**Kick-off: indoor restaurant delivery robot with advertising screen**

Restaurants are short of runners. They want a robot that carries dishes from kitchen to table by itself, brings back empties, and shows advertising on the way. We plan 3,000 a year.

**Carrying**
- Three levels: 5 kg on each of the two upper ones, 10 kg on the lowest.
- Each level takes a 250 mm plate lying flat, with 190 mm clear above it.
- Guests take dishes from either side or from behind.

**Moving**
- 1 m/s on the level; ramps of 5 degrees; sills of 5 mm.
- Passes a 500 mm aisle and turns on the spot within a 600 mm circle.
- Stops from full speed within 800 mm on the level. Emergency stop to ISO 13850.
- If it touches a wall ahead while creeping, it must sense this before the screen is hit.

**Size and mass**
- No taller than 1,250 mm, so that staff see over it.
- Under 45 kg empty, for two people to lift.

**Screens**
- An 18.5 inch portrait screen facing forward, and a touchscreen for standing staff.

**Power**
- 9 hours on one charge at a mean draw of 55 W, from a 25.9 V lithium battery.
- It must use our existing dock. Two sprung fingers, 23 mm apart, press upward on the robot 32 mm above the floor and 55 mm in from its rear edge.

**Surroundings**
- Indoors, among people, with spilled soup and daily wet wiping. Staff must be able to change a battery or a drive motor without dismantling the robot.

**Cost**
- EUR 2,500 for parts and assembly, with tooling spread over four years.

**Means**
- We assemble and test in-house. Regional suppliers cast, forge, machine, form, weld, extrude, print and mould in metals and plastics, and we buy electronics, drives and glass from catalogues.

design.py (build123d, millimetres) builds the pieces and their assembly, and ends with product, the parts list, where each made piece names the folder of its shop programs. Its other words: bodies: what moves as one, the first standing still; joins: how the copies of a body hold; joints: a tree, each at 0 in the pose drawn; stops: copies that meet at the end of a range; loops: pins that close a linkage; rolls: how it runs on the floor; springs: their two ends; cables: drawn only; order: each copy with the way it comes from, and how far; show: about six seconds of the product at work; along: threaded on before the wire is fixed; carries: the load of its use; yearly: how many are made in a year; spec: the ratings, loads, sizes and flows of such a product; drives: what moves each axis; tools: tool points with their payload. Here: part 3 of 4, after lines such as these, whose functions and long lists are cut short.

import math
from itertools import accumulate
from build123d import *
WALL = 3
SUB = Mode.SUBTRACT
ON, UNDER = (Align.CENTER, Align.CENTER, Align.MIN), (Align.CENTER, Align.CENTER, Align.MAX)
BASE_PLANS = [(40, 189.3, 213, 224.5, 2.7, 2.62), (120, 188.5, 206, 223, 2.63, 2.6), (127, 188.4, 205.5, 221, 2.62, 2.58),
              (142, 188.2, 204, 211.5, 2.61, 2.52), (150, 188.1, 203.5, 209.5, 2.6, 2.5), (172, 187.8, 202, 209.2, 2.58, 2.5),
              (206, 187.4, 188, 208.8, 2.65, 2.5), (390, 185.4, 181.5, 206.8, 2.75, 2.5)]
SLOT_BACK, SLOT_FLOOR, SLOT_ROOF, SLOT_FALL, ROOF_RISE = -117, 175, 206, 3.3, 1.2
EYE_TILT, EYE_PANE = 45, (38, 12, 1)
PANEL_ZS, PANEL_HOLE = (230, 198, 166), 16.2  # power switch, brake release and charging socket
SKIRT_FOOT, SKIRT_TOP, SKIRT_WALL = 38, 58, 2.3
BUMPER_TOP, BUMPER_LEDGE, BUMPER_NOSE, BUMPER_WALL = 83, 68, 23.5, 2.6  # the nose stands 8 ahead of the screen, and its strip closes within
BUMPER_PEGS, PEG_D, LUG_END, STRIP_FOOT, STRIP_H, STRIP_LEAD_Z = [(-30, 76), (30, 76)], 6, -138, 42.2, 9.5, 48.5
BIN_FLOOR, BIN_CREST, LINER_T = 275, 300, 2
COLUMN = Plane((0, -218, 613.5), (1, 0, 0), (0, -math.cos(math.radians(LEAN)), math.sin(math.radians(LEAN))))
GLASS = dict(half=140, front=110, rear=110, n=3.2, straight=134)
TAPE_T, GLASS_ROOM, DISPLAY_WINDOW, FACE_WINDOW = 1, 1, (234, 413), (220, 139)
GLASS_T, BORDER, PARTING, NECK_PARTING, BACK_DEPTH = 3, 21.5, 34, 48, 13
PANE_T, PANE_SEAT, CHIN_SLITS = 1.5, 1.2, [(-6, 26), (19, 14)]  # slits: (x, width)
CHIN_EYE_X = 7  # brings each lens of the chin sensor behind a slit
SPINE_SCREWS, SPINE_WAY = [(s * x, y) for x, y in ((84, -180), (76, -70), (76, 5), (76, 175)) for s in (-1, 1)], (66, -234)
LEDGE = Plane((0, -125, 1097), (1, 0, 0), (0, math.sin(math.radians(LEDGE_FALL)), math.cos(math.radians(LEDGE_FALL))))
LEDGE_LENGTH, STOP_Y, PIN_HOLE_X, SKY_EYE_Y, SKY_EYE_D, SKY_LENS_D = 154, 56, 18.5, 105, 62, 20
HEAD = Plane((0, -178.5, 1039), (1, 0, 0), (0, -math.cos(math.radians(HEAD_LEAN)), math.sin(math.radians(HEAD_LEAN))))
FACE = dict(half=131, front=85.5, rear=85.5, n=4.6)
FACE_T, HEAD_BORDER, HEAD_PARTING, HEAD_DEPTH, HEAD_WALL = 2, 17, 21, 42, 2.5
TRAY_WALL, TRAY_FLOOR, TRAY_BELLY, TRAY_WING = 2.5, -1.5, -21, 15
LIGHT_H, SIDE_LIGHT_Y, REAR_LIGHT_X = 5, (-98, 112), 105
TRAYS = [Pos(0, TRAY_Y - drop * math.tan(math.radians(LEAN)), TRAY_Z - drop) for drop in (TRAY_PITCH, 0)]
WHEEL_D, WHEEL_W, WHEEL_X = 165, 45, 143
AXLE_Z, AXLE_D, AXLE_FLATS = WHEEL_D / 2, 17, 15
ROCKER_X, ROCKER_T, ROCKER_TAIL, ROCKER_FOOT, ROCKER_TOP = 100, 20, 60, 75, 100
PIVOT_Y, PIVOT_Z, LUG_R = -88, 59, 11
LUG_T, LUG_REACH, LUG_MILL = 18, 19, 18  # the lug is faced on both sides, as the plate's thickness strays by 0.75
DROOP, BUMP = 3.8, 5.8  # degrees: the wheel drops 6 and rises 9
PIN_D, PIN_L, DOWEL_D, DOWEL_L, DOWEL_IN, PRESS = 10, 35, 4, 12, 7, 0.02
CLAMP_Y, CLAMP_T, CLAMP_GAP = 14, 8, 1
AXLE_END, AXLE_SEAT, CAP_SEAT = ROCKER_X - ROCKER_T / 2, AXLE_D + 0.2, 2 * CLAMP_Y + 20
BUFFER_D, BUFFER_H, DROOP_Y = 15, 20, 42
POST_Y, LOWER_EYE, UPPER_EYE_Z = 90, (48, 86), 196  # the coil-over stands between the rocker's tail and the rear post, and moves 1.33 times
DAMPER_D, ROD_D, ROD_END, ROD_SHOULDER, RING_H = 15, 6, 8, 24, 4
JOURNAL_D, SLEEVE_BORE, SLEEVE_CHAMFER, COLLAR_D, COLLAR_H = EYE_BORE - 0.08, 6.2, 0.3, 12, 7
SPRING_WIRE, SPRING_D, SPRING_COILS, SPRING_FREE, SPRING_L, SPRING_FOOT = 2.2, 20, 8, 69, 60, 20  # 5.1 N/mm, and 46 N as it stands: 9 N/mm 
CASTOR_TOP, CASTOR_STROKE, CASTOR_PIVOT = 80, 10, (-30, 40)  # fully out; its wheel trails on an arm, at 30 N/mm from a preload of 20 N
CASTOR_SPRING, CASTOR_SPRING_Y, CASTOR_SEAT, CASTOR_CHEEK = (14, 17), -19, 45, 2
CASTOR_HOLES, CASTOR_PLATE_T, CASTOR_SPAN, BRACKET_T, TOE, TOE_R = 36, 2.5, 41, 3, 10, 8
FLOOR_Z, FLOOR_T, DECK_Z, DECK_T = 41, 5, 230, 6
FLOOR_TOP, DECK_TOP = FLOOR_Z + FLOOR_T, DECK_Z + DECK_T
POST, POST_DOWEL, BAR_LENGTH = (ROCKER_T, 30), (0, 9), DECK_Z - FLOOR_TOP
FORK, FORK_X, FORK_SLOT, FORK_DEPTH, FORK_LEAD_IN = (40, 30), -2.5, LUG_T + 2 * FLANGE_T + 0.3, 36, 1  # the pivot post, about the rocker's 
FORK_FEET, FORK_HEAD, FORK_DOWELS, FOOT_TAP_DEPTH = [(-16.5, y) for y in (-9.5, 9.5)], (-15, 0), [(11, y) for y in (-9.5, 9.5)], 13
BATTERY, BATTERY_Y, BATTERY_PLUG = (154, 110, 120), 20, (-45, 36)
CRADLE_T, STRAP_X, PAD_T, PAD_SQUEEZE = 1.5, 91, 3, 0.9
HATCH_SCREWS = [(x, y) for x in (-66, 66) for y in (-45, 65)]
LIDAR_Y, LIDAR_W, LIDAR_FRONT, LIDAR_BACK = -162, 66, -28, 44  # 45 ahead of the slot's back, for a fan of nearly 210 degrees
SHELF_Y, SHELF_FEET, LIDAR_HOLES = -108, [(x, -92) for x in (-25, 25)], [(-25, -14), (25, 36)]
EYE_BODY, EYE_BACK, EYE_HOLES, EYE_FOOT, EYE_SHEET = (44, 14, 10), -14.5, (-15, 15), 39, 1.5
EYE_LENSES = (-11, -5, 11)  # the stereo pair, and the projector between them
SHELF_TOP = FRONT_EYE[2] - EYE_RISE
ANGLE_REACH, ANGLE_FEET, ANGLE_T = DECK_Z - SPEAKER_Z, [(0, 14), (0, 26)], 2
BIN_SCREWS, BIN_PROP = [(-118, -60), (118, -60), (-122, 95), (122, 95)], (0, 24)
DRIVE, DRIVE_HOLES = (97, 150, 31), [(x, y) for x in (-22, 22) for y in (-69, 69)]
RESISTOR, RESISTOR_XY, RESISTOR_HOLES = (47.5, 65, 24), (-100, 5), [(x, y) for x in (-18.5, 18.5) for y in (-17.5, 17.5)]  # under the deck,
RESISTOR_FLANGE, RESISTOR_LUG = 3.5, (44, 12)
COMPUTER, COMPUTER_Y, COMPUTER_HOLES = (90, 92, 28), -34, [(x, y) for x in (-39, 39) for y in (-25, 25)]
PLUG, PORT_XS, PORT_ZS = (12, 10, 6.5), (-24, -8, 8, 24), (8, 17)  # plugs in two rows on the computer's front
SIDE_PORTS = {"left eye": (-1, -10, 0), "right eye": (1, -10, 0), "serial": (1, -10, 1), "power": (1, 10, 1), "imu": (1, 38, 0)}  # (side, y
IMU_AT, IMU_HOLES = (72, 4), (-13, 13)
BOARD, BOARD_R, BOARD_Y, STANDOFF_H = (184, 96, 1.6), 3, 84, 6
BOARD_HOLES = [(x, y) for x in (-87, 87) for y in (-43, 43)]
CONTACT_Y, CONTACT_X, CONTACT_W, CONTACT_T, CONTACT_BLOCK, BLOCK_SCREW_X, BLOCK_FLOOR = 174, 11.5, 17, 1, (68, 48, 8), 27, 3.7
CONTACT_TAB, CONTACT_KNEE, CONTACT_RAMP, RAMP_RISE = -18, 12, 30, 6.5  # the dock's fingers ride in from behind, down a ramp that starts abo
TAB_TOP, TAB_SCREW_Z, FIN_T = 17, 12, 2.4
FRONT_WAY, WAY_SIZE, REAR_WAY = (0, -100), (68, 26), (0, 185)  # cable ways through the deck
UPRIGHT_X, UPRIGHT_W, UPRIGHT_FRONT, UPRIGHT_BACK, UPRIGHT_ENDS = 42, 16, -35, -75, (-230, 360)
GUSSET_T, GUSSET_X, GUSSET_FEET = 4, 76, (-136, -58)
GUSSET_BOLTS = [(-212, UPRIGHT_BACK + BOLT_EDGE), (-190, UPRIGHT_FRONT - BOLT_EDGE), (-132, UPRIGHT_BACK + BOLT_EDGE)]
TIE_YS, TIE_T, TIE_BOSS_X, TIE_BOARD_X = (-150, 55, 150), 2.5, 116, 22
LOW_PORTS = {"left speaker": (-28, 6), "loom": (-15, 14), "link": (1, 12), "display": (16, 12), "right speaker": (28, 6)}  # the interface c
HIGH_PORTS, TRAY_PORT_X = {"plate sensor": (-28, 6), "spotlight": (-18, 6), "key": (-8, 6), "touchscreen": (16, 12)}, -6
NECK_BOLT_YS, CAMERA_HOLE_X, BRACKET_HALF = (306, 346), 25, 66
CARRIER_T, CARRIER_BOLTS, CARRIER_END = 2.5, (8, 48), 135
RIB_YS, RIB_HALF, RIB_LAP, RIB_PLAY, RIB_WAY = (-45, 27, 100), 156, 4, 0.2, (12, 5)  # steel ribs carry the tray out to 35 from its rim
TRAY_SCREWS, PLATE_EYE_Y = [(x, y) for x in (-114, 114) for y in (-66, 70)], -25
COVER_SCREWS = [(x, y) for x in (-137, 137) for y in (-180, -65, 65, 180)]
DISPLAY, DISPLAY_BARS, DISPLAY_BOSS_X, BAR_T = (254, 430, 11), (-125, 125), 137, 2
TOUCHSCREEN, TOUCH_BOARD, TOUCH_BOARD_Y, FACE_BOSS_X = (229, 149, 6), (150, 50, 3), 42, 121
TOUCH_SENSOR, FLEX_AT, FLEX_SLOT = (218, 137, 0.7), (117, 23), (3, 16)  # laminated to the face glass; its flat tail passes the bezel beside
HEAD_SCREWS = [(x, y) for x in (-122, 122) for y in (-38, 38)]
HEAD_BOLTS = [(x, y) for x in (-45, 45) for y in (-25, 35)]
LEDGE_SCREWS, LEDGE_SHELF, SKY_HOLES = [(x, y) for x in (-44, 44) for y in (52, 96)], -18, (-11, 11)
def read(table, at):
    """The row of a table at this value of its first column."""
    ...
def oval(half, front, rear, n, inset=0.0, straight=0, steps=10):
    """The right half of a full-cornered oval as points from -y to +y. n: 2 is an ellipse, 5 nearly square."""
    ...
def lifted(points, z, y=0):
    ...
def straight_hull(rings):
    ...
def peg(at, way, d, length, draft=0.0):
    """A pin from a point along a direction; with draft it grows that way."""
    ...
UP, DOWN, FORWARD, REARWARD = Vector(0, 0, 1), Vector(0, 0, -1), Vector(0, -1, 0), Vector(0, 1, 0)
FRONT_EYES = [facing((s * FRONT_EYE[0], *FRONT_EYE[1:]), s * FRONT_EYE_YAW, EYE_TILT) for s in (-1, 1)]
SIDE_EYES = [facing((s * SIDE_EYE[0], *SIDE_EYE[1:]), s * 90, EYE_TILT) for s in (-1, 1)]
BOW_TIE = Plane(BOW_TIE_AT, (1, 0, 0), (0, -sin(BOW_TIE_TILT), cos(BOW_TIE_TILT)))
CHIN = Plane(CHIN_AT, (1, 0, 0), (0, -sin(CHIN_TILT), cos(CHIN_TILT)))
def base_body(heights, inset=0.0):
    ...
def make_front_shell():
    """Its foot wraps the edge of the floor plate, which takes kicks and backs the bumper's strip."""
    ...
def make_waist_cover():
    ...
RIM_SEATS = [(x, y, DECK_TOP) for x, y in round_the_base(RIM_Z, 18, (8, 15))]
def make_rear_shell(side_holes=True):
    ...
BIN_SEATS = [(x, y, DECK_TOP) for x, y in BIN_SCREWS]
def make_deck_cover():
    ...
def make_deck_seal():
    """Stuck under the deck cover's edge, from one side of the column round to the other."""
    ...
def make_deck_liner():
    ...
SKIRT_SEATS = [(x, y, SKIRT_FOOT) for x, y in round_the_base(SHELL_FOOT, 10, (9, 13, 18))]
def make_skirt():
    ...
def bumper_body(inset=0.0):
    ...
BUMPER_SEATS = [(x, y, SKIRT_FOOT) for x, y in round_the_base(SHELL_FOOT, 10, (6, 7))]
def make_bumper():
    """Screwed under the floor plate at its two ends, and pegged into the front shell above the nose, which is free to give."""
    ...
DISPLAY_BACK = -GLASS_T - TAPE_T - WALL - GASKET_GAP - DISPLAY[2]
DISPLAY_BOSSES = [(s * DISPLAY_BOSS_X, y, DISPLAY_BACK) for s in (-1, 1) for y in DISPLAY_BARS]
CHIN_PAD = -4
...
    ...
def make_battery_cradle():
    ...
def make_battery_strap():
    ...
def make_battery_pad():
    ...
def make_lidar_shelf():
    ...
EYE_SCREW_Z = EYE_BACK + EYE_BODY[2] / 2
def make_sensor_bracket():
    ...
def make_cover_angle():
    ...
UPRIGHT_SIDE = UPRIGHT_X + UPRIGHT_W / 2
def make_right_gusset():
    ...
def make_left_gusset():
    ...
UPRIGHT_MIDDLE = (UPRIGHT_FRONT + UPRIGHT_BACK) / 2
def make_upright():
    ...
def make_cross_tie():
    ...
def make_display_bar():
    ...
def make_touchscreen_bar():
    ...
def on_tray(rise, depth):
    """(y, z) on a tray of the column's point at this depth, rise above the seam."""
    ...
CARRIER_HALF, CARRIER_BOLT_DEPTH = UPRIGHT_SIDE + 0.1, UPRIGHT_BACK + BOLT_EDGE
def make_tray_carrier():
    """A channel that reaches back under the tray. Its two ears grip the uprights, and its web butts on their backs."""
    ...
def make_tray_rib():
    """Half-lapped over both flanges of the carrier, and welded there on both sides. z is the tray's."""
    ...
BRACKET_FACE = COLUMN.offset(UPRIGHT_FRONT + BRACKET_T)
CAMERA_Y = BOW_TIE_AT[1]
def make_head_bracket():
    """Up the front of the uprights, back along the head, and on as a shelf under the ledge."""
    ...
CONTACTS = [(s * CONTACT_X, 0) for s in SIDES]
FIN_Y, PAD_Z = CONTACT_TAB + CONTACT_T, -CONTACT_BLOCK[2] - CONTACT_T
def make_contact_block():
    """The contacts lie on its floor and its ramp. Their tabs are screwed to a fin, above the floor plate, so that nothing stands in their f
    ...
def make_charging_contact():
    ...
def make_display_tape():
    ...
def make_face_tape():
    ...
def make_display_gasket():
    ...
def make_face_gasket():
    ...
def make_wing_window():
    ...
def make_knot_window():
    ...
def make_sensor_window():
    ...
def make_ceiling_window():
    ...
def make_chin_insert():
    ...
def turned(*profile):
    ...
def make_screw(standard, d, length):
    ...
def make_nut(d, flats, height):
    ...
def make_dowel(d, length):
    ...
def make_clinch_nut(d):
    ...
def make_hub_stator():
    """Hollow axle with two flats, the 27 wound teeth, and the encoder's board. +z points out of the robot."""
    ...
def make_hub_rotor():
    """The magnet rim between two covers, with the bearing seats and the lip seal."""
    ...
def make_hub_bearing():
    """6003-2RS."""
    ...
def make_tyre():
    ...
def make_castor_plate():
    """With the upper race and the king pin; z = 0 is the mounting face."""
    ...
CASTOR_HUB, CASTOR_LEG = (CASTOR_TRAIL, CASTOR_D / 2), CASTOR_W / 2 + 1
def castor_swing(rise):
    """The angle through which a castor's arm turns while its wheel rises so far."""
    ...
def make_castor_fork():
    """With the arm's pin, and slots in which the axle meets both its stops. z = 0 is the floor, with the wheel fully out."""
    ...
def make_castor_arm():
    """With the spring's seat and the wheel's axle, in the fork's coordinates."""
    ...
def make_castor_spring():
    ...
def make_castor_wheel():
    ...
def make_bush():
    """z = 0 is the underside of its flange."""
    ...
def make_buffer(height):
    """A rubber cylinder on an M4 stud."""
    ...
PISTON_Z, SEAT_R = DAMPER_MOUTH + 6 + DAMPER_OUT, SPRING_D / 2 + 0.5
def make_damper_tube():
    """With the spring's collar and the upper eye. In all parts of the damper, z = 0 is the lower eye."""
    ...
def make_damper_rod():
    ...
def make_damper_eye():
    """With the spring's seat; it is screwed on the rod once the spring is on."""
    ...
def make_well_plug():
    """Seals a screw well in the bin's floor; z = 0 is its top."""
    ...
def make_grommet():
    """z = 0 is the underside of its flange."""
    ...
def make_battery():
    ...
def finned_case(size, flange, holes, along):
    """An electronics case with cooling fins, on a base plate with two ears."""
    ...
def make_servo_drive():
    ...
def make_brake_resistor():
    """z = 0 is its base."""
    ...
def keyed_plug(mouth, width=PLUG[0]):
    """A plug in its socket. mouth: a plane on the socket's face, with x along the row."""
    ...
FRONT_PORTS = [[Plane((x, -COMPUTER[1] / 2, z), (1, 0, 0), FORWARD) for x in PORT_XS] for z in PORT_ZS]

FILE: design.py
FLANK_PORTS = {name: Plane((s * (COMPUTER[0] / 2 - 12), y, PORT_ZS[row]), (0, s, 0), (s, 0, 0)) for name, (s, y, row) in SIDE_PORTS.items()}


def make_computer():
    with BuildPart() as computer:
        add(finned_case(COMPUTER, 12, COMPUTER_HOLES, "x"))
        add([keyed_plug(mouth) for mouth in [*FRONT_PORTS[0], *FRONT_PORTS[1], *FLANK_PORTS.values()]])
    return computer.part


def make_imu():
    with BuildPart() as imu:
        Box(20, 34, 3, align=ON)
        Box(20, 18, 9, align=ON)
        add(drilled([(0, y) for y in IMU_HOLES], FREE[3], 0, 3), mode=SUB)
    return imu.part


INTERFACE_SPAN = TIE_YS[2] - TIE_YS[1]
INTERFACE_PORTS = {name: (Plane((x, end * (INTERFACE_SPAN / 2 + 6), -13), (-end, 0, 0), (0, end, 0)), width) for end, ports in ((-1, LOW_PORTS), (1, HIGH_PORTS)) for name, (x, width) in ports.items()}
INTERFACE_PORTS |= {f"tray {n}": (Plane((TRAY_PORT_X, end * (INTERFACE_SPAN / 2 - 8), -8.6), z_dir=DOWN), 8) for n, end in enumerate(SIDES, 1)}


def make_interface_computer():
    """z = 0 lies on the cross ties."""
    holes = [(s * TIE_BOARD_X, t * INTERFACE_SPAN / 2) for s in SIDES for t in SIDES]
    with BuildPart() as board:
        with Locations((0, 0, -7)):
            Box(64, INTERFACE_SPAN + 12, 1.6, align=UNDER)
            with GridLocations(5, 1, 7, 1):
                Box(2, 40, 12, align=UNDER)
            with GridLocations(1, INTERFACE_SPAN + 4, 1, 2):  # rows of sockets
                Box(64, 8, 10, align=UNDER)
        add(drilled(holes, 6, -7.5, 7.5) + [keyed_plug(*port) for port in INTERFACE_PORTS.values()])
        add(drilled(holes, M3, -7, 7), mode=SUB)
    return board.part


def make_lidar():
    base, roof = SLOT_FLOOR - 1 - SHELF_TOP, SLOT_ROOF - 3.5 - SHELF_TOP
    with BuildPart() as lidar:
        with BuildSketch():
            with Locations((0, (LIDAR_FRONT + LIDAR_BACK) / 2)):
                RectangleRounded(LIDAR_W, LIDAR_BACK - LIDAR_FRONT, 2)
        extrude(amount=base)
        add(turned((0, base), (25, base), (22, roof), (0, roof)))
        with Locations((0, LIDAR_BACK - 3)):
            Box(LIDAR_W, 6, roof, align=ON)
        add(drilled(LIDAR_HOLES, M3, 0, 7), mode=SUB)
    return lidar.part


def make_depth_sensor():
    """In the coordinates of its window."""
    with BuildPart() as sensor:
        with Locations((0, 0, EYE_BACK)):
            Box(*EYE_BODY, align=ON)
        add(drilled([(x, 0) for x in EYE_LENSES], 5, EYE_BACK + EYE_BODY[2] - 1, 1), mode=SUB)
        add([peg((x, -EYE_BODY[1] / 2, EYE_SCREW_Z), REARWARD, M3, 8) for x in EYE_HOLES], mode=SUB)
    return sensor.part


def make_camera_bar():
    with BuildPart() as bar:
        Box(112, 14, 7, align=ON)
        add(drilled([(x, 0) for x in (-46, 0, 46)], 9, 7, 3))
        add(drilled([(s * CAMERA_HOLE_X, 0) for s in SIDES], M3, 0, 6), mode=SUB)
    return bar.part


def make_sky_camera():
    with BuildPart() as camera:
        Box(30, 26, 8, align=ON)
        r, top = SKY_LENS_D / 2, -LEDGE_SHELF
        add(turned((0, 8), (r - 2, 8), (r, 10), (r, top + 0.5), (r - 0.5, top + 1), (r - 2.5, top + 1), (r - 4, top - 1), (r - 7, top), (0, top + 0.3)))  # the lens in its ring
        add(drilled([(x, 0) for x in SKY_HOLES], M3, 0, 7), mode=SUB)
    return camera.part


def make_speaker():
    """z = 0 is the back of its box."""
    with BuildPart() as speaker:
        with BuildSketch():
            RectangleRounded(48, 46, 8)
        extrude(amount=21)
        add([turned((0, 21), (20, 21), (6, 15), (0, 16)), peg((0, 0, 0), UP, M4, 8)], mode=SUB)
    return speaker.part


def make_display():
    with BuildPart() as display:
        Box(*DISPLAY, align=ON)
        Box(120, 90, 8, align=UNDER)  # its driver board
    return display.part


def make_touchscreen():
    with BuildPart() as screen:
        Box(*TOUCHSCREEN, align=ON)
        with Locations((0, TOUCH_BOARD_Y)):  # its video board, with the touch panel's controller
            Box(*TOUCH_BOARD, align=UNDER)
    return screen.part


def make_cover_glass(shape, thickness):
    return straight_hull([lifted(oval(**shape, inset=GLASS_ROOM), z) for z in (-thickness, 0)])


def make_face_glass():
    """The touch panel: a finger is only the cover glass away from the sensor that is laminated to its back."""
    with BuildPart() as panel:
        add(make_cover_glass(FACE, FACE_T))
        with BuildSketch(Plane.XY.offset(-FACE_T)):
            RectangleRounded(*TOUCH_SENSOR[:2], 3)
        extrude(amount=-TOUCH_SENSOR[2])
    return panel.part


def make_stop_button():
    with BuildPart() as button:
        with BuildSketch(Plane.XZ):
            add(outline([(0, -30), (7.5, -30), (7.5, -12), (8, -12), (8, 0), (11, 0), (11, 3), (7, 4), (7, 8), (14, 8), (14, 16, 4), (0, 17)]))
        revolve(axis=Axis.Z)
    return button.part


def make_power_switch():
    return turned((0, -26), (7, -26), (7, -12), (8, -12), (8, 0), (9.5, 0), (8.5, 1.5), (6.2, 1.5), (6.2, 1), (6, 1), (6, 2), (0, 2))


def make_release_switch():
    return turned((0, -30), (7, -30), (7, -12), (8, -12), (8, 0), (9.5, 0), (8.5, 1.5), (6.2, 1.5), (6.2, 1), (6, 1), (6, 3.5), (0, 3.5))


def make_charge_socket():
    return turned((0, -18), (6, -18), (6, -12), (8, -12), (8, 0), (9.5, 0), (9.5, 2), (6.5, 2), (6.5, -8), (0, -8))


def make_lens_module():
    """A spotlight or a plate sensor: z = 0 is its face."""
    return turned((0, 0), (SPOT_D / 2 - 0.05, 0), (SPOT_D / 2 - 0.05, -9), (0, -9))


def make_confirm_key():
    with BuildPart() as key:
        with BuildSketch():
            SlotOverall(KEY[0] - 0.1, KEY[1] - 0.1)
        extrude(amount=-9)
    return key.part


def make_side_leds():
    return light_band(1, 3, 4.5, LIGHT_H - 0.6, 4)


def make_rear_leds():
    return light_band(0, 3, 4.5, LIGHT_H - 0.6, 4)


def make_bumper_switch():
    """A hollow pressure-sensitive edge that fills the bumper's nose, from its wall back to the shell's foot and the floor plate."""
    with BuildPart() as strip:
        add(bumper_body(BUMPER_WALL + 0.05))
        with Locations((0, -220, STRIP_FOOT)):
            Box(300, 240, STRIP_H, align=ON, mode=Mode.INTERSECT)
        add(base_body((40, 172)), mode=SUB)
    return strip.part


def make_power_board():
    with BuildPart() as board:
        with BuildSketch():
            RectangleRounded(*BOARD[:2], BOARD_R)
            with Locations(*BOARD_HOLES):
                Circle(1.6, mode=SUB)
        extrude(amount=BOARD[2])
    return board.part


# ---------------------------------------------------------------- where the copies stand

def at(point, way=UP):
    """The place of a screw, nut or lens whose head looks this way."""
    return Plane(point, z_dir=way).location


def on(places, points, z, way=UP):
    return [place * at((*p[:2], z), way) for place in places for p in points]


def pair(x, ys=(0,)):
    return [(s * x, y) for y in ys for s in SIDES]


HERE, IN_COLUMN, IN_HEAD, IN_LEDGE = Location(), COLUMN.location, HEAD.location, LEDGE.location
TURNED_OVER, MIDDLE, WELL_FLOOR = Rot(0, 180, 0), [(0, 0)], 2.5
WHEELS = [Pos(s * WHEEL_X, 0, AXLE_Z) * Rot(0, s * 90, 0) for s in SIDES]
ROCKERS = [Pos(s * ROCKER_X, 0) for s in SIDES]
DAMPER_X = AXLE_END - COLLAR_H - JOURNAL_L / 2
DAMPERS = [Plane((s * DAMPER_X, *LOWER_EYE), (1, 0, 0), eye_to_eye()).location for s in SIDES]
CASTOR_FORKS = [place * Pos(0, 0, -kind["ride"]) for place, kind in zip(CASTORS, CASTOR_KINDS)]
CASTOR_ARMS = [fork * Pos(0, *CASTOR_PIVOT) * Rot(castor_swing(kind["ride"]), 0, 0) * Pos(-Vector(0, *CASTOR_PIVOT)) for fork, kind in zip(CASTOR_FORKS, CASTOR_KINDS)]
EYES = FRONT_EYES + SIDE_EYES
INTERFACE_AT = IN_COLUMN * Pos(0, sum(TIE_YS[1:]) / 2, UPRIGHT_FRONT)
TIE_HOLES, NECK_HOLES = pair(UPRIGHT_X, TIE_YS), pair(UPRIGHT_X, NECK_BOLT_YS)
STRIP_SIDES = (Pos(0, 0, 0.4 - LIGHT_H) * TURNED_OVER, HERE)
REAR_WALL = [(z, read(BASE_PLANS, z)[2]) for z in (150, 300)]
REAR_LEAN = (REAR_WALL[0][1] - REAR_WALL[1][1]) / 150
PANELS = [at((0, *read(REAR_WALL, z), z), (0, 1, REAR_LEAN)) for z in PANEL_ZS] + [IN_LEDGE * Pos(0, STOP_Y)]
CARRIER_SEATS = [tray * at((s * (CARRIER_HALF + CARRIER_T), *on_tray(rise, CARRIER_BOLT_DEPTH)), (s, 0, 0)) for tray in TRAYS for s in SIDES for rise in CARRIER_BOLTS]
GUSSET_SEATS = [IN_COLUMN * at((s * (UPRIGHT_SIDE + GUSSET_T), *bolt), (s, 0, 0)) for s in SIDES for bolt in GUSSET_BOLTS]
COVER_HOLES = [place * at((0, ANGLE_T, ANGLE_REACH), REARWARD) for place in ANGLES]

PLACES = {
    "Castor plate": [place * Pos(0, 0, castor_rise(kind)) for place, kind in zip(CASTOR_BRACKETS, CASTOR_KINDS)],
    "Bush": [rocker * at((s * LUG_T / 2, PIVOT_Y, PIVOT_Z), (s, 0, 0)) for rocker in ROCKERS for s in SIDES],
    "Pivot pin": [fork * at((FORK_X + FORK[0] / 2 - PIN_L, 0, PIVOT_Z - FLOOR_TOP), (1, 0, 0)) for fork in FORKS],
    "Dowel": on(FORKS, FORK_DOWELS, BAR_LENGTH - DOWEL_IN) + on(POSTS, [POST_DOWEL], BAR_LENGTH - DOWEL_IN),
    "Droop buffer": on([HERE], DROOP_STOPS, FLOOR_TOP),
    "Damper sleeve": [at((s * AXLE_END, *eye), (-s, 0, 0)) for s in SIDES for eye in (LOWER_EYE, (POST_Y, UPPER_EYE_Z))],
    "Contact nut": [CONTACT_AT * at((x, FIN_Y + FIN_T - 0.14, TAB_SCREW_Z), REARWARD) for x, _ in CONTACTS],
    "Well plug": on([HERE], BIN_SEATS, BIN_FLOOR),
    "Bracket nut": on([IN_COLUMN], NECK_SEATS, UPRIGHT_FRONT + BRACKET_T) + on([IN_HEAD], HEAD_BOLTS, -HEAD_DEPTH - BRACKET_T, DOWN),
    "Battery pad": [BATTERY_AT * Pos(0, 0, CRADLE_T + BATTERY[2])]  # between the pack and its strap, on top and at both ends
                   + [BATTERY_AT * Pos(s * BATTERY[0] / 2, 0, CRADLE_T + BATTERY[2] / 2) * Rot(0, s * 90, 0) for s in SIDES],
    "Standoff": on([Pos(0, BOARD_Y)], BOARD_HOLES, DECK_Z),
    "Depth sensor": [eye.location for eye in EYES] + [IN_COLUMN * CHIN.offset(CHIN_PAD - EYE_BACK - EYE_BODY[2]).location * Pos(CHIN_EYE_X, 0)],
    "Plate sensor": [tray * at((0, PLATE_EYE_Y, TRAY_BELLY), DOWN) for tray in TRAYS] + [at(SPOTS[0], SPOT_WAY)],
    "Panel nut": [place * at((0, 0, -WALL - 0.04), DOWN) for place in PANELS],
}
PLACES["Castor nut"] = on(PLACES["Castor plate"], CASTOR_PATTERN, BRACKET_T)
# Screws by their job: (standard, size, length, places). The machine screws come with a nylon locking patch, which the standard's name leaves out
SCREWS = {
    "Contact screw": ("ISO4762", M3, 8, [CONTACT_AT * at((x, CONTACT_TAB, TAB_SCREW_Z), FORWARD) for x, _ in CONTACTS]),
    "Block screw": ("ISO7380", M4, 8, on([CONTACT_AT], BLOCK_HOLES, -BLOCK_FLOOR, DOWN)),
    "Castor foot screw": ("ISO7380", M5, 8, on([HERE], CASTOR_FEET, FLOOR_TOP + BRACKET_T)),
    "Castor screw": ("ISO7380", M5, 8, on(PLACES["Castor plate"], CASTOR_PATTERN, -CASTOR_PLATE_T, DOWN)),
    "Floor screw": ("ISO7380", M5, 8, on([BATTERY_AT], STRAP_HOLES, 2 * CRADLE_T) + on([HERE], SHELF_FEET, FLOOR_TOP + BRACKET_T)),
    "Hatch screw": ("ISO7380", M5, 10, on([HERE], HATCH_SCREWS, FLOOR_Z - FLOOR_T, DOWN)),
    "Lidar screw": ("ISO4762", M3, 8, on([LIDAR_AT], LIDAR_HOLES, -BRACKET_T, DOWN)),
    "Sensor screw": ("ISO4762", M3, 8, [eye.location * at((x, -EYE_BODY[1] / 2 - EYE_SHEET, EYE_SCREW_Z), FORWARD) for eye in EYES for x in EYE_HOLES]),
    "Sensor foot screw": ("ISO4762", M3, 6, on(map(flat, EYES), EYE_FEET, EYE_SHEET)),
    "Post screw": ("ISO7380", M6, 16, on([HERE], POST_CENTRES, FLOOR_Z, DOWN) + on([HERE], POST_CENTRES, DECK_TOP)),
    "Fork screw": ("ISO7380", M5, 16, on(FORKS, FORK_FEET, -FLOOR_T, DOWN)),
    "Front post screw": ("ISO7380", M6, 20, on([HERE], FORK_HEADS, DECK_TOP + GUSSET_T)),
    "Damper screw": ("ISO7380", M6, 30, on(PLACES["Damper sleeve"], MIDDLE, COLLAR_H + JOURNAL_L)),  # 7 N m
    "Clamp screw": ("ISO4762", M6, 20, on(ROCKERS, [(0, -CLAMP_Y), (0, CLAMP_Y)], AXLE_Z - AXLE_FLATS / 2 - CLAMP_T, DOWN)),  # 5 N m
    "Case screw": ("ISO7380", M4, 8, on([DRIVE_AT], DRIVE_HOLES, 3) + on([COMPUTER_AT], COMPUTER_HOLES, 3) + on([RESISTOR_AT], RESISTOR_HOLES, RESISTOR_FLANGE)),
    "Angle screw": ("ISO7380", M4, 8, on(ANGLES, ANGLE_FEET, ANGLE_T)),
    "Speaker screw": ("ISO7380", M4, 8, COVER_HOLES[2:4]),
    "Board screw": ("ISO4762", M3, 8, on([BOARD_AT], BOARD_HOLES, BOARD[2]) + on([IMU_PLACE], [(0, y) for y in IMU_HOLES], 3)),
    "Gusset foot screw": ("ISO7380", M5, 10, on([HERE], pair(GUSSET_X, GUSSET_FEET), DECK_TOP + GUSSET_T)),
    "Shell screw": ("TAPPING", 3.5, 9.5, COVER_HOLES[:2] + COVER_HOLES[4:]),
    "Well screw": ("ISO7380", M4, 8, on([HERE], RIM_SEATS + BIN_SEATS, DECK_TOP + WELL_FLOOR)),
    "Skirt screw": ("ISO7380", M4, 8, on([HERE], SKIRT_SEATS, SKIRT_FOOT, DOWN)),
    "Bumper screw": ("ISO7380", M4, 8, on([HERE], BUMPER_SEATS, SKIRT_FOOT, DOWN)),
    "Gusset bolt": ("ISO7380", M6, 20, GUSSET_SEATS),  # 7 N m
    "Upright screw": ("ISO7380", M5, 12, on([IN_COLUMN], TIE_HOLES, UPRIGHT_FRONT + TIE_T) + on([IN_COLUMN], NECK_HOLES, UPRIGHT_FRONT + BRACKET_T) + CARRIER_SEATS),
    "Interface screw": ("ISO4762", M3, 8, on([IN_COLUMN], pair(TIE_BOARD_X, TIE_YS[1:]), UPRIGHT_FRONT + TIE_T)),
    "Camera screw": ("ISO4762", M3, 8, on([IN_COLUMN], pair(CAMERA_HOLE_X, [CAMERA_Y]), UPRIGHT_FRONT, DOWN) + on([IN_LEDGE], [(x, SKY_EYE_Y) for x in SKY_HOLES], LEDGE_SHELF - BRACKET_T, DOWN)),
    "Ledge screw": ("TAPPING", 3.5, 13, on([IN_LEDGE], LEDGE_SCREWS, LEDGE_SHELF - BRACKET_T, DOWN)),
    "Tie screw": ("TAPPING", 3.5, 9.5, on([IN_COLUMN], TIE_BOSSES, UPRIGHT_FRONT + TIE_T)),
    "Spine screw": ("TAPPING", 3.5, 13, on([IN_COLUMN], SPINE_SCREWS, SPINE_FACE + WALL)),
    "Neck screw": ("ISO7380", M4, 8, on([IN_COLUMN], NECK_SEATS, UPRIGHT_FRONT - WELL_FLOOR, DOWN)),
    "Bar screw": ("TAPPING", 3.5, 9.5, on([IN_COLUMN], DISPLAY_BOSSES, DISPLAY_BACK - BAR_T, DOWN) + on([IN_HEAD], FACE_BOSSES, TOUCHSCREEN_BACK - BAR_T, DOWN)),
    "Cover screw": ("TAPPING", 3.5, 13, on([IN_COLUMN], COVER_SCREWS, -PARTING - WELL_FLOOR, DOWN) + on([IN_HEAD], HEAD_SCREWS, -HEAD_PARTING - WELL_FLOOR, DOWN)),
    "Head screw": ("ISO7380", M4, 8, on([IN_HEAD], HEAD_BOLTS, HEAD_WALL - HEAD_DEPTH)),
    "Tray screw": ("WOOD", 3.5, 16, on(TRAYS, TRAY_BOSSES, TRAY_BELLY, DOWN)),
}
PLACES |= {name: row[3] for name, row in SCREWS.items()}

if __name__ == "__main__":
    screw = {name: make_screw(*row[:3]) for name, row in SCREWS.items()}
    castor_bracket, rear_castor_bracket, castor_plate, castor_fork = make_castor_bracket(), make_rear_castor_bracket(), make_castor_plate(), make_castor_fork()
    castor_arm, castor_spring, castor_wheel = make_castor_arm(), make_castor_spring(), make_castor_wheel()
    rocker, axle_cap, bush, spring, post, pivot_post = make_rocker(), make_axle_cap(), make_bush(), make_spring(), make_post(), make_pivot_post()
    pivot_pin, dowel, well_plug = make_dowel(PIN_D, PIN_L), make_dowel(DOWEL_D, DOWEL_L), make_well_plug()
    hub_stator, hub_rotor, hub_bearing, tyre = make_hub_stator(), make_hub_rotor(), make_hub_bearing(), make_tyre()
    damper_tube, damper_rod, damper_eye, damper_sleeve = make_damper_tube(), make_damper_rod(), make_damper_eye(), make_damper_sleeve()
    buffer, bump_ring = make_buffer(BUFFER_H), tube(DAMPER_D - 1, ROD_D, RING_H)
    tray_rib, contact_nut = make_tray_rib(), make_nut(M3, 5.5, 2.4)
    contact, cover_angle, speaker, upright, cross_tie = make_charging_contact(), make_cover_angle(), make_speaker(), make_upright(), make_cross_tie()
    sensor_bracket, depth_sensor, sensor_window, lens_module = make_sensor_bracket(), make_depth_sensor(), make_sensor_window(), make_lens_module()
    tray_carrier, tray_top, tray_underside, tray_pad = make_tray_carrier(), make_tray_top(), make_tray_underside(), make_tray_pad()
    side_light, rear_light, side_leds, rear_leds = make_side_light(), make_rear_light(), make_side_leds(), make_rear_leds()
    display_bar, wing, standoff = make_display_bar(), make_wing_window(), tube(4.2, M3, DECK_T + STANDOFF_H)
    castor_nut, bracket_nut, panel_nut, battery_pad = make_clinch_nut(M5), make_clinch_nut(M4), make_nut(16, 19, 3), make_battery_pad()
    assembly = Compound(children=[
        Pos(0, 0, FLOOR_Z) * make_floor_plate(),  # Floor plate-1
        Pos(0, 0, DECK_Z) * make_deck_plate(),  # Deck plate-1
        *[place * post for place in POSTS],  # Post
        *[place * castor_bracket for place in CASTOR_BRACKETS[:2]],  # Castor bracket
        *[place * rear_castor_bracket for place in CASTOR_BRACKETS[2:]],  # Rear castor bracket
        *[place * castor_plate for place in PLACES["Castor plate"]],  # Castor plate
        *[place * castor_fork for place in CASTOR_FORKS],  # Castor fork
        *[place * castor_arm for place in CASTOR_ARMS],  # Castor arm
        *[place * Pos(0, CASTOR_SPRING_Y, CASTOR_SEAT) * castor_spring for place in CASTOR_FORKS],  # Castor spring
        *[place * Pos(0, *CASTOR_HUB) * Rot(0, 90, 0) * castor_wheel for place in CASTOR_ARMS],  # Castor wheel
        *[place * pivot_post for place in FORKS],  # Pivot post
        *[place * dowel for place in PLACES["Dowel"]],  # Dowel
        *[place * pivot_pin for place in PLACES["Pivot pin"]],  # Pivot pin
        *[place * rocker for place in ROCKERS],  # Rocker
        *[place * bush for place in PLACES["Bush"]],  # Bush
        *[place * Pos(0, 0, AXLE_Z - AXLE_FLATS / 2 - CLAMP_T) * axle_cap for place in ROCKERS],  # Axle cap
        *[place * buffer for place in PLACES["Droop buffer"]],  # Droop buffer
        *[place * Pos(0, 0, ROD_SHOULDER) * bump_ring for place in DAMPERS],  # Bump buffer
        *[place * Pos(0, 0, SPRING_FOOT) * spring for place in DAMPERS],  # Spring
        *[place * damper_rod for place in DAMPERS],  # Damper rod
        *[place * damper_tube for place in DAMPERS],  # Damper tube
        *[place * damper_eye for place in DAMPERS],  # Damper eye
        *[place * damper_sleeve for place in PLACES["Damper sleeve"]],  # Damper sleeve
        *[place * hub_stator for place in WHEELS],  # Hub motor stator
        *[place * hub_rotor for place in WHEELS],  # Hub motor rotor
        *[place * Pos(0, 0, z) * hub_bearing for place in WHEELS for z in (-23, 13)],  # Hub bearing
        *[place * tyre for place in WHEELS],  # Tyre
        CONTACT_AT * make_contact_block(),  # Contact block-1
        *[CONTACT_AT * Pos(*p) * contact for p in CONTACTS],  # Charging contact
        Pos(0, 0, FLOOR_Z - FLOOR_T) * make_battery_hatch(),  # Battery hatch-1
        BATTERY_AT * make_battery_cradle(),  # Battery cradle-1
        BATTERY_AT * Pos(0, 0, CRADLE_T) * make_battery(),  # Battery-1
        *[place * battery_pad for place in PLACES["Battery pad"]],  # Battery pad
        BATTERY_AT * Pos(0, 0, CRADLE_T) * make_battery_strap(),  # Battery strap-1
        HERE * make_lidar_shelf(),  # Lidar shelf-1
        LIDAR_AT * make_lidar(),  # Lidar-1
        *[flat(eye) * sensor_bracket for eye in EYES],  # Sensor bracket
        *[place * depth_sensor for place in PLACES["Depth sensor"]],  # Depth sensor
        *[eye.location * sensor_window for eye in EYES],  # Sensor window
        DRIVE_AT * make_servo_drive(),  # Servo drive-1

        RESISTOR_AT * make_brake_resistor(),  # Brake resistor-1
        Pos(*FRONT_WAY, DECK_TOP) * make_grommet(),  # Grommet-1
        Pos(*BIN_PROP, DECK_TOP) * make_buffer(BIN_FLOOR - WALL - DECK_TOP),  # Bin prop-1
        COMPUTER_AT * make_computer(),  # Navigation computer-1
        IMU_PLACE * make_imu(),  # IMU-1
        BOARD_AT * make_power_board(),  # Power board-1
        *[place * standoff for place in PLACES["Standoff"]],  # Standoff
        *[place * cover_angle for place in ANGLES],  # Cover angle
        *[place * Plane((0, 0, ANGLE_REACH), (1, 0, 0), FORWARD).location * speaker for place in SPEAKER_ANGLES],  # Speaker
        HERE * make_front_shell(),  # Front shell-1
        HERE * make_waist_cover(),  # Waist cover-1
        HERE * make_rear_shell(),  # Rear shell-1
        HERE * make_deck_cover(),  # Deck cover-1
        HERE * make_deck_seal(),  # Deck seal-1
        *[place * well_plug for place in PLACES["Well plug"]],  # Well plug
        Pos(0, 0, BIN_FLOOR) * make_deck_liner(),  # Deck liner-1
        HERE * make_skirt(),  # Skirt-1
        HERE * make_bumper(),  # Bumper-1
        HERE * make_bumper_switch(),  # Bumper switch-1
        PANELS[0] * make_power_switch(),  # Power switch-1
        PANELS[1] * make_release_switch(),  # Release switch-1
        PANELS[2] * make_charge_socket(),  # Charging socket-1
        HERE * make_left_gusset(),  # Left gusset-1
        HERE * make_right_gusset(),  # Right gusset-1
        *[IN_COLUMN * Plane((s * UPRIGHT_X, UPRIGHT_ENDS[0], UPRIGHT_MIDDLE), (1, 0, 0), REARWARD).location * upright for s in SIDES],  # Upright
        *[IN_COLUMN * Pos(0, y, UPRIGHT_FRONT) * cross_tie for y in TIE_YS],  # Cross tie
        INTERFACE_AT * make_interface_computer(),  # Interface computer-1
        IN_COLUMN * make_back_shell(),  # Back shell-1
        IN_COLUMN * make_spine_cover(),  # Spine cover-1
        IN_COLUMN * make_lower_spine_cover(),  # Lower spine cover-1
        IN_COLUMN * make_screen_surround(),  # Screen surround-1
        IN_COLUMN * Pos(0, 0, -GLASS_T - TAPE_T) * make_display_tape(),  # Display tape-1
        IN_COLUMN * make_cover_glass(GLASS, GLASS_T),  # Display glass-1
        IN_COLUMN * Pos(0, 0, DISPLAY_BACK + DISPLAY[2]) * make_display_gasket(),  # Display gasket-1
        IN_COLUMN * Pos(0, 0, DISPLAY_BACK) * make_display(),  # Display-1
        *[IN_COLUMN * Pos(0, y, DISPLAY_BACK - BAR_T) * display_bar for y in DISPLAY_BARS],  # Display bar
        *[IN_COLUMN * BOW_TIE.offset(-PANE_SEAT).location * Rot(0, 0, turn) * wing for turn in (180, 0)],  # Wing window
        IN_COLUMN * BOW_TIE.offset(-PANE_SEAT).location * make_knot_window(),  # Knot window-1
        IN_COLUMN * CHIN.offset(-PANE_SEAT).location * make_chin_insert(),  # Chin insert-1
        HERE * make_head_bracket(),  # Head bracket-1
        BRACKET_FACE.location * Pos(0, CAMERA_Y) * make_camera_bar(),  # Front camera-1
        IN_COLUMN * make_neck_cover(),  # Neck cover-1
        IN_COLUMN * Pos(COLUMN.to_local_coords(Vector(KEY_AT)) + DOWN * 2) * TURNED_OVER * make_confirm_key(),  # Confirm key-1
        at(SPOTS[1], SPOT_WAY) * lens_module,  # Spotlight-1
        *[place * lens_module for place in PLACES["Plate sensor"]],  # Plate sensor
        IN_LEDGE * make_ledge_cap(),  # Ledge cap-1
        PANELS[3] * make_stop_button(),  # Stop button-1
        IN_LEDGE * Pos(0, SKY_EYE_Y, LEDGE_SHELF) * make_sky_camera(),  # Ceiling camera-1
        IN_LEDGE * Pos(0, SKY_EYE_Y, -EYE_PANE[2]) * make_ceiling_window(),  # Ceiling window-1
        IN_HEAD * make_head_back(),  # Head back-1
        IN_HEAD * make_head_bezel(),  # Head bezel-1
        IN_HEAD * Pos(0, 0, -FACE_T - TAPE_T) * make_face_tape(),  # Face tape-1
        IN_HEAD * make_face_glass(),  # Face glass-1
        IN_HEAD * Pos(0, 0, TOUCHSCREEN_BACK + TOUCHSCREEN[2]) * make_face_gasket(),  # Face gasket-1
        IN_HEAD * Pos(0, 0, TOUCHSCREEN_BACK) * make_touchscreen(),  # Touchscreen-1
        IN_HEAD * Pos(0, 0, TOUCHSCREEN_BACK - BAR_T) * make_touchscreen_bar(),  # Touchscreen bar-1
        *[tray * tray_carrier for tray in TRAYS],  # Tray carrier
        *[tray * Pos(0, y) * tray_rib for tray in TRAYS for y in RIB_YS],  # Tray rib
        *[tray * tray_top for tray in TRAYS],  # Tray top
        *[tray * tray_underside for tray in TRAYS],  # Tray underside
        *[tray * Pos(0, 0, TRAY_FLOOR) * tray_pad for tray in TRAYS],  # Tray pad
        *[tray * side * side_light for tray in TRAYS for side in STRIP_SIDES],  # Side light
        *[tray * side * side_leds for tray in TRAYS for side in STRIP_SIDES],  # Side LED strip
        *[tray * rear_light for tray in TRAYS],  # Rear light
        *[tray * rear_leds for tray in TRAYS],  # Rear LED strip
        *[place * castor_nut for place in PLACES["Castor nut"]],  # Castor nut
        *[place * bracket_nut for place in PLACES["Bracket nut"]],  # Bracket nut
        *[place * panel_nut for place in PLACES["Panel nut"]],  # Panel nut
        *[place * contact_nut for place in PLACES["Contact nut"]],  # Contact nut
        *[place * screw["Contact screw"] for place in PLACES["Contact screw"]],  # Contact screw
        *[place * screw["Block screw"] for place in PLACES["Block screw"]],  # Block screw
        *[place * screw["Castor foot screw"] for place in PLACES["Castor foot screw"]],  # Castor foot screw
        *[place * screw["Castor screw"] for place in PLACES["Castor screw"]],  # Castor screw
        *[place * screw["Floor screw"] for place in PLACES["Floor screw"]],  # Floor screw
        *[place * screw["Hatch screw"] for place in PLACES["Hatch screw"]],  # Hatch screw
        *[place * screw["Lidar screw"] for place in PLACES["Lidar screw"]],  # Lidar screw
        *[place * screw["Sensor screw"] for place in PLACES["Sensor screw"]],  # Sensor screw
        *[place * screw["Sensor foot screw"] for place in PLACES["Sensor foot screw"]],  # Sensor foot screw
        *[place * screw["Post screw"] for place in PLACES["Post screw"]],  # Post screw
        *[place * screw["Fork screw"] for place in PLACES["Fork screw"]],  # Fork screw
        *[place * screw["Front post screw"] for place in PLACES["Front post screw"]],  # Front post screw
        *[place * screw["Damper screw"] for place in PLACES["Damper screw"]],  # Damper screw
        *[place * screw["Clamp screw"] for place in PLACES["Clamp screw"]],  # Clamp screw
        *[place * screw["Case screw"] for place in PLACES["Case screw"]],  # Case screw
        *[place * screw["Angle screw"] for place in PLACES["Angle screw"]],  # Angle screw
        *[place * screw["Speaker screw"] for place in PLACES["Speaker screw"]],  # Speaker screw
        *[place * screw["Board screw"] for place in PLACES["Board screw"]],  # Board screw
        *[place * screw["Gusset foot screw"] for place in PLACES["Gusset foot screw"]],  # Gusset foot screw
        *[place * screw["Shell screw"] for place in PLACES["Shell screw"]],  # Shell screw
        *[place * screw["Well screw"] for place in PLACES["Well screw"]],  # Well screw
        *[place * screw["Skirt screw"] for place in PLACES["Skirt screw"]],  # Skirt screw
        *[place * screw["Bumper screw"] for place in PLACES["Bumper screw"]],  # Bumper screw
        *[place * screw["Gusset bolt"] for place in PLACES["Gusset bolt"]],  # Gusset bolt
        *[place * screw["Upright screw"] for place in PLACES["Upright screw"]],  # Upright screw
        *[place * screw["Interface screw"] for place in PLACES["Interface screw"]],  # Interface screw
        *[place * screw["Camera screw"] for place in PLACES["Camera screw"]],  # Camera screw
        *[place * screw["Ledge screw"] for place in PLACES["Ledge screw"]],  # Ledge screw
        *[place * screw["Tie screw"] for place in PLACES["Tie screw"]],  # Tie screw
        *[place * screw["Spine screw"] for place in PLACES["Spine screw"]],  # Spine screw
        *[place * screw["Neck screw"] for place in PLACES["Neck screw"]],  # Neck screw
        *[place * screw["Bar screw"] for place in PLACES["Bar screw"]],  # Bar screw
        *[place * screw["Cover screw"] for place in PLACES["Cover screw"]],  # Cover screw
        *[place * screw["Head screw"] for place in PLACES["Head screw"]],  # Head screw
        *[place * screw["Tray screw"] for place in PLACES["Tray screw"]],  # Tray screw
    ])


# ---------------------------------------------------------------- the product

WHITE, DARK, BLACK, BLUE = "#f2f2f4 plastic", "#303134 plastic", "#0e0e10 plastic", "#2fa8f0 plastic"
STEEL, ALLOY, SHEET_ALLOY = "mild steel S235", "aluminium 6061-T6", "aluminium 5052-H32"
HUB_MOTOR = "6.5 inch brushless servo hub motor 24 V 160 W, 8 N m, with 1400 line encoder and Hall sensors"
CASTOR = "50 mm shock-absorbing swivel castor with ball race, 30 kg, 80 high, 10 mm stroke at 30 N/mm, holes 36 x 36"
DAMPER = "oil damper 15 mm, 22 mm stroke, 0.4 N s/mm, with 9 mm eye, spring collar and M5 rod end"  # light, so that the spring keeps the tyre down where the floor falls away


def made(material, finish, *names):
    return {name: {"folder": name.lower().replace(" ", "_"), "material": material, "finish": finish} for name in names}


def bought(what, grams, finish=BLACK, material="ABS", threads=()):
    return {"bought": what, "grams": grams, "finish": finish, "material": material} | ({"threads": list(threads)} if threads else {})


def thread(d, start, way, length, male=False, pitch=None):
    return {"male": male, "d": d, "pitch": pitch or {3: 0.5, 4: 0.7, 5: 0.8, 6: 1, 8: 1.25, 10: 1.5}[d], "from": list(start), "to": list(Vector(start) + way * length)}


def copies(name, *numbers):
    return [f"{name}-{n}" for n in numbers or range(1, len(PLACES.get(name, [HERE])) + 1)]


def put(names, way=UP, travel=60):
    return {"put": names, "from": [round(v, 5) for v in way], "travel": travel}


def fit(name, *numbers, travel=None):
    """Steps that bring these screws, nuts or pads in along their own axes."""
    ways = {}
    for copy in copies(name, *numbers):
        way = Plane(PLACES[name][int(copy.rsplit("-", 1)[1]) - 1]).z_dir
        ways.setdefault(tuple(round(v, 5) + 0 for v in way), []).append(copy)
    return [put(names, way, travel or (SCREWS[name][2] + 2 if name in SCREWS else 16)) for way, names in ways.items()]


def group(name, steps, way=UP, travel=60):
    return [{"group": name, "steps": steps}, put(["@" + name], way, travel)]


def sensor_steps(n):
    eye = EYES[n - 1]
    steps = [put(copies("Sensor bracket", n)), put(copies("Depth sensor", n), eye.y_dir), *fit("Sensor screw", 2 * n - 1, 2 * n)]
    return [*group(f"sensor {n}", steps), *fit("Sensor foot screw", 2 * n - 1, 2 * n)]


def castor_bracket_of(n):
    return f"Castor bracket-{n}" if n < 3 else f"Rear castor bracket-{n - 2}"


def castor_steps(n):
    """The screws come up beside the wheel, and the fork is swivelled aside for the key; a worn castor comes out downward through the floor plate."""
    four, castor = range(4 * n - 3, 4 * n + 1), [f"Castor {part}-{n}" for part in ("plate", "fork", "arm", "spring", "wheel")]
    steps = [put([castor_bracket_of(n)]), *fit("Castor nut", *four), put(castor, DOWN)]
    for k in four:
        x = PLACES["Castor screw"][k - 1].position.X - CASTORS[n - 1].position.X
        steps.append({"put": copies("Castor screw", k), "path": [[0, 0, -8.5], [round(math.copysign(max(abs(x), 20), x) - x + 0.01, 2), 0, 0], [0, 0, -70]]})
    return group(f"castor {n}", steps, UP, 80)


def hub_motor(n):
    return copies("Hub motor stator", n) + copies("Hub motor rotor", n) + copies("Hub bearing", 2 * n - 1, 2 * n) + copies("Tyre", n)


def motor_steps(n):
    return [put(hub_motor(n), DOWN, 140), put(copies("Axle cap", n), DOWN), *fit("Clamp screw", 2 * n - 1, 2 * n)]


def rocker_steps(n):
    """The rocker is pinned in its post at the press, and the coil-over links it to the rear post. Both posts are dowelled under the deck before the floor plate's screws go in."""
    inward, along = Vector(-SIDES[n - 1], 0, 0), eye_to_eye().normalized()
    damper = [put(copies("Damper tube", n) + copies("Damper rod", n)), put(copies("Bump buffer", n), -along, 20), put(copies("Spring", n), -along, 70), put(copies("Damper eye", n), -along, 12)]
    arm = [put(copies("Rocker", n)), *fit("Bush", 2 * n - 1, 2 * n)]
    lower, upper = 2 * n - 1, 2 * n
    side = [put(copies("Pivot post", n)), *fit("Dowel", lower, upper), *group(f"arm {n}", arm, DOWN), *fit("Pivot pin", n, travel=PIN_L + 2),
            *group(f"damper {n}", [*damper, put(copies("Damper sleeve", lower, upper), -inward, 20)], inward), *fit("Damper screw", lower),
            *group(f"post {n}", [put(copies("Post", n)), *fit("Dowel", n + 4)], -inward), *fit("Damper screw", upper)]
    return [*group(f"rocker {n}", side, DOWN), *fit("Front post screw", n), *fit("Post screw", n + 2)]


def carrier_steps(n):
    welded = [put(copies("Tray carrier", n)), put(copies("Tray rib", *range(3 * n - 2, 3 * n + 1)), UP, 20)]
    return [*group(f"carrier {n}", welded, REARWARD), *fit("Upright screw", *range(4 * n + 7, 4 * n + 11))]


def speaker_steps(n):
    steps = [put(copies("Cover angle", n + 2)), put(copies("Speaker", n), (SIDES[n - 1], 0, 0)), *fit("Speaker screw", n)]
    return group(f"speaker {n}", steps, DOWN)


def tray_steps(n):
    lights = [step for k in (2 * n - 1, 2 * n) for step in group(f"side light {k}", [put(copies("Side light", k)), put(copies("Side LED strip", k), (-SIDES[k - 2 * n + 1], 0, 0), 10)])]
    lights += group(f"rear light {n}", [put(copies("Rear light", n)), put(copies("Rear LED strip", n), FORWARD, 10)])
    return [{"put": copies("Tray top", n), "path": [[0, 1, 16], [0, 320, 0]]}, *group(f"tray {n}", [put(copies("Tray underside", n)), put(copies("Plate sensor", n)), *lights], DOWN),
            *fit("Tray screw", *range(8 * n - 7, 8 * n + 1)), put(copies("Tray pad", n), UP, 20)]


OUT, ALONG, FACING, OFF_LEDGE = COLUMN.z_dir, COLUMN.y_dir, HEAD.z_dir, LEDGE.z_dir
FOUR = (1, 2, 3, 4)
ORDER = [
    put(["Floor plate-1"]),
    *group("contacts", [put(["Contact block-1"]), put(copies("Charging contact", 1, 2), DOWN), *fit("Contact screw"), *fit("Contact nut")], DOWN), *fit("Block screw"),
    *(step for n in FOUR for step in castor_steps(n)), *fit("Castor foot screw"),
    *group("lidar", [put(["Lidar shelf-1"]), put(["Lidar-1"]), *fit("Lidar screw"), *sensor_steps(1), *sensor_steps(2)]), *fit("Floor screw", 3, 4),
    *fit("Droop buffer"),
    *group("deck", [put(["Deck plate-1"]), put(copies("Standoff"), DOWN), put(["Grommet-1", "Bin prop-1"]), put(copies("Cover angle", 1, 2), DOWN),
                    *speaker_steps(1), *speaker_steps(2), put(copies("Cover angle", 5, 6)), *fit("Angle screw"), put(["Brake resistor-1"], DOWN), *fit("Case screw", 9, 10, 11, 12),
                    put(["Left gusset-1", "Right gusset-1"]), *fit("Gusset foot screw"), *rocker_steps(1), *rocker_steps(2)], UP, 150),
    *fit("Fork screw"), *fit("Post screw", 1, 2),
    put(["Navigation computer-1", "IMU-1", "Power board-1"]), *fit("Case screw", 5, 6, 7, 8), *fit("Board screw"), *sensor_steps(3), *sensor_steps(4),
    put(["Waist cover-1"], FORWARD, 130), *fit("Shell screw", 3, 4),
    put(copies("Upright", 1, 2), ALONG, 150), *fit("Gusset bolt"),
    *group("back", [put(["Back shell-1"]), put(copies("Cross tie", 1, 2, 3), OUT), *fit("Tie screw"), put(["Interface computer-1"], -OUT), *fit("Interface screw")], OUT),
    *fit("Upright screw", *range(1, 7)),
    put(["Lower spine cover-1"], REARWARD, 120), *fit("Spine screw", *FOUR), *carrier_steps(1), put(["Spine cover-1"], REARWARD, 380), *fit("Spine screw", 5, 6, 7, 8), *carrier_steps(2),
    *group("neck", [put(["Head bracket-1"]), *fit("Bracket nut"), put(["Front camera-1"], OUT), put(["Ceiling camera-1"], OFF_LEDGE), *fit("Camera screw"),
                    *group("ledge", [put(["Ledge cap-1"]), put(["Stop button-1", "Ceiling window-1"], OFF_LEDGE), *fit("Panel nut", 4, travel=30)], OFF_LEDGE), *fit("Ledge screw")], OUT, 260),
    *fit("Upright screw", 7, 8, 9, 10),
    *group("neck cover", [put(["Neck cover-1"]), put(["Confirm key-1"], -OUT), put(["Spotlight-1", "Plate sensor-3"], SPOT_WAY)], REARWARD, 220), *fit("Neck screw"),
    *group("screen", [put(["Screen surround-1"]), put(["Display tape-1"], OUT), put(["Display glass-1"], OUT), put(["Display gasket-1"], -OUT), put(["Display-1"], -OUT), put(copies("Display bar", 1, 2), -OUT), *fit("Bar screw", *FOUR),
                      put(copies("Wing window", 1, 2) + ["Knot window-1"], COLUMN.from_local_coords(BOW_TIE.z_dir) - COLUMN.origin, 10),
                      put(["Chin insert-1"], COLUMN.from_local_coords(CHIN.z_dir) - COLUMN.origin, 10), put(["Depth sensor-5"], -OUT)], OUT, 80), *fit("Cover screw", *range(1, 9)),
    put(["Head back-1"], FACING), *fit("Head screw"),
    *group("face", [put(["Head bezel-1"]), put(["Face tape-1"], FACING), put(["Face glass-1"], FACING), put(["Face gasket-1"], -FACING), put(["Touchscreen-1"], -FACING), put(["Touchscreen bar-1"], -FACING), *fit("Bar screw", 5, 6)], FACING),
    {"put": copies("Cover screw", 9, 10, 11, 12), "path": [[round(v, 5) for v in FACING * -40], [0, 400, 0]]}, *tray_steps(1), *tray_steps(2),
    # From here on, what goes in last is what is serviced: each comes off again with the column standing.
    *group("front", [put(["Front shell-1"]), *(put(copies("Sensor window", n), EYES[n - 1].z_dir, 10) for n in (1, 2)), put(["Bumper switch-1"], FORWARD)], FORWARD, 160),
    *fit("Shell screw", 1, 2),
    {"group": "rear", "steps": [put(["Rear shell-1"]), put(["Power switch-1", "Release switch-1", "Charging socket-1"], REARWARD), *fit("Panel nut", 1, 2, 3, travel=30)]},
    {"put": ["@rear"], "path": [[0, 0, 230], [0, 360, 0]]}, *fit("Well screw", *FOUR, travel=75),
    put(["Skirt-1"], DOWN, 70), *fit("Skirt screw"), put(["Bumper-1"], FORWARD, 160), *fit("Bumper screw"),
    {"group": "deck cover", "steps": [put(["Deck cover-1"]), put(["Deck seal-1"], DOWN, 20), *(put(copies("Sensor window", n), UP, 40) for n in (3, 4))]},
    {"put": ["@deck cover"], "turn": {"at": [0, -115, 400], "axis": [1, 0, 0], "angle": 10}, "path": [[0, 45, 10], [0, 0, 50], [0, 400, 0]]}, *fit("Well screw", 5, 6, 7, 8, travel=75), *fit("Well plug"),
    {"put": ["Deck liner-1"], "path": [[0, 0, 3], [0, 10, 40], [0, 400, 0]]},
    *motor_steps(1), *motor_steps(2), put(["Servo drive-1"], DOWN, 220), *fit("Case screw", *FOUR),
    *group("battery", [put(["Battery hatch-1"]), put(["Battery cradle-1"]), put(["Battery-1"]), *fit("Battery pad"), put(["Battery strap-1"], UP, 130), *fit("Floor screw", 1, 2)], DOWN, 140),
    *fit("Hatch screw"),
]


def point(place, *p):
    return [round(v, 4) for v in (place * Pos(*p)).position]


BODIES, JOINTS, STOPS, SPRINGS, LOOPS = {"frame": []}, [], [], [], []
for n, (side, s, damper) in enumerate(zip(("left", "right"), SIDES, DAMPERS), 1):
    arm, wheel, lift, barrel, plunger = (f"{side} {name}" for name in ("rocker", "wheel", "suspension", "damper tube", "damper rod"))
    BODIES[arm] = [f"{name}-{n}" for name in ("Rocker", "Axle cap", "Hub motor stator")] + copies("Bush", 2 * n - 1, 2 * n) + copies("Clamp screw", 2 * n - 1, 2 * n)
    BODIES[arm] += copies("Damper sleeve", 2 * n - 1) + copies("Damper screw", 2 * n - 1)
    BODIES |= {wheel: hub_motor(n)[1:], barrel: copies("Damper tube", n), plunger: [f"{name}-{n}" for name in ("Damper rod", "Damper eye", "Bump buffer")]}
    JOINTS += [{"name": lift, "type": "hinge", "on": "frame", "moves": arm, "at": [s * ROCKER_X, PIVOT_Y, PIVOT_Z], "axis": [1, 0, 0], "range": [-DROOP, BUMP], "holds_by": "load"},
               {"name": barrel, "type": "hinge", "on": "frame", "moves": barrel, "at": point(damper, 0, 0, DAMPER_L), "axis": [1, 0, 0]},
               {"name": plunger, "type": "slide", "on": barrel, "moves": plunger, "at": point(damper, 0, 0, PISTON_Z), "axis": [round(v, 6) for v in eye_to_eye().normalized()]},
               {"name": wheel, "type": "hinge", "on": arm, "moves": wheel, "at": [s * WHEEL_X, 0, AXLE_Z], "axis": [1, 0, 0]}]
    LOOPS.append({"between": [plunger, arm], "at": point(damper, 0, 0, 0), "axis": [1, 0, 0]})
    STOPS += [{"joint": lift, "at": -DROOP, "between": [f"Rocker-{n}", f"Droop buffer-{n}"]}, {"joint": lift, "at": BUMP, "between": [f"Bump buffer-{n}", f"Damper tube-{n}"]}]
    SPRINGS.append({"copy": f"Spring-{n}", "from": [plunger, point(damper, 0, 0, SPRING_FOOT)], "to": [barrel, point(damper, 0, 0, SPRING_FOOT + SPRING_L)]})
for n, (kind, fork, lever) in enumerate(zip(CASTOR_KINDS, CASTOR_FORKS, CASTOR_ARMS), 1):
    swivel, arm, wheel = f"castor {n}", f"castor arm {n}", f"castor wheel {n}"
    ends = [round(castor_swing(rise) - castor_swing(kind["ride"]), 2) for rise in (0, CASTOR_STROKE)]
    BODIES |= {swivel: copies("Castor fork", n), arm: copies("Castor arm", n), wheel: copies("Castor wheel", n)}
    JOINTS += [{"name": swivel, "type": "hinge", "on": "frame", "moves": swivel, "at": point(fork, 0, 0, CASTOR_TOP - 10), "axis": [0, 0, 1]},
               {"name": arm, "type": "hinge", "on": swivel, "moves": arm, "at": point(fork, 0, *CASTOR_PIVOT), "axis": [1, 0, 0], "range": ends, "holds_by": "load"},
               {"name": wheel, "type": "hinge", "on": arm, "moves": wheel, "at": point(lever, 0, *CASTOR_HUB), "axis": [1, 0, 0]}]
    STOPS += [{"joint": arm, "at": end, "between": [f"Castor arm-{n}", f"Castor fork-{n}"]} for end in ends]
    SPRINGS.append({"copy": f"Castor spring-{n}", "from": [arm, point(fork, 0, CASTOR_SPRING_Y, CASTOR_SEAT)], "to": [swivel, point(fork, 0, CASTOR_SPRING_Y, CASTOR_SEAT + CASTOR_SPRING[1])]})

GLUED = [("Face glass-1", "Face tape-1"), ("Face tape-1", "Head bezel-1"), ("Touchscreen-1", "Face gasket-1"), ("Face gasket-1", "Head bezel-1"),
         ("Display glass-1", "Display tape-1"), ("Display-1", "Display gasket-1"), ("Ceiling window-1", "Ledge cap-1"), ("Bumper switch-1", "Front shell-1"), ("Deck seal-1", "Deck cover-1"),
         *((name, "Battery-1") for name in copies("Battery pad")),
         *((name, "Screen surround-1") for name in ("Display tape-1", "Display gasket-1", "Wing window-1", "Wing window-2", "Knot window-1", "Chin insert-1", "Depth sensor-5")),
         *((name, "Neck cover-1") for name in ("Confirm key-1", "Spotlight-1", "Plate sensor-3")),
         *((f"Sensor window-{n}", "Front shell-1" if n < 3 else "Deck cover-1") for n in FOUR),
         *(join for n in FOUR for join in ((f"Side LED strip-{n}", f"Side light-{n}"), (f"Side light-{n}", f"Tray underside-{(n + 1) // 2}"))),
         *(join for n in (1, 2) for join in ((f"Rear LED strip-{n}", f"Rear light-{n}"), (f"Rear light-{n}", f"Tray underside-{n}"), (f"Plate sensor-{n}", f"Tray underside-{n}")))]
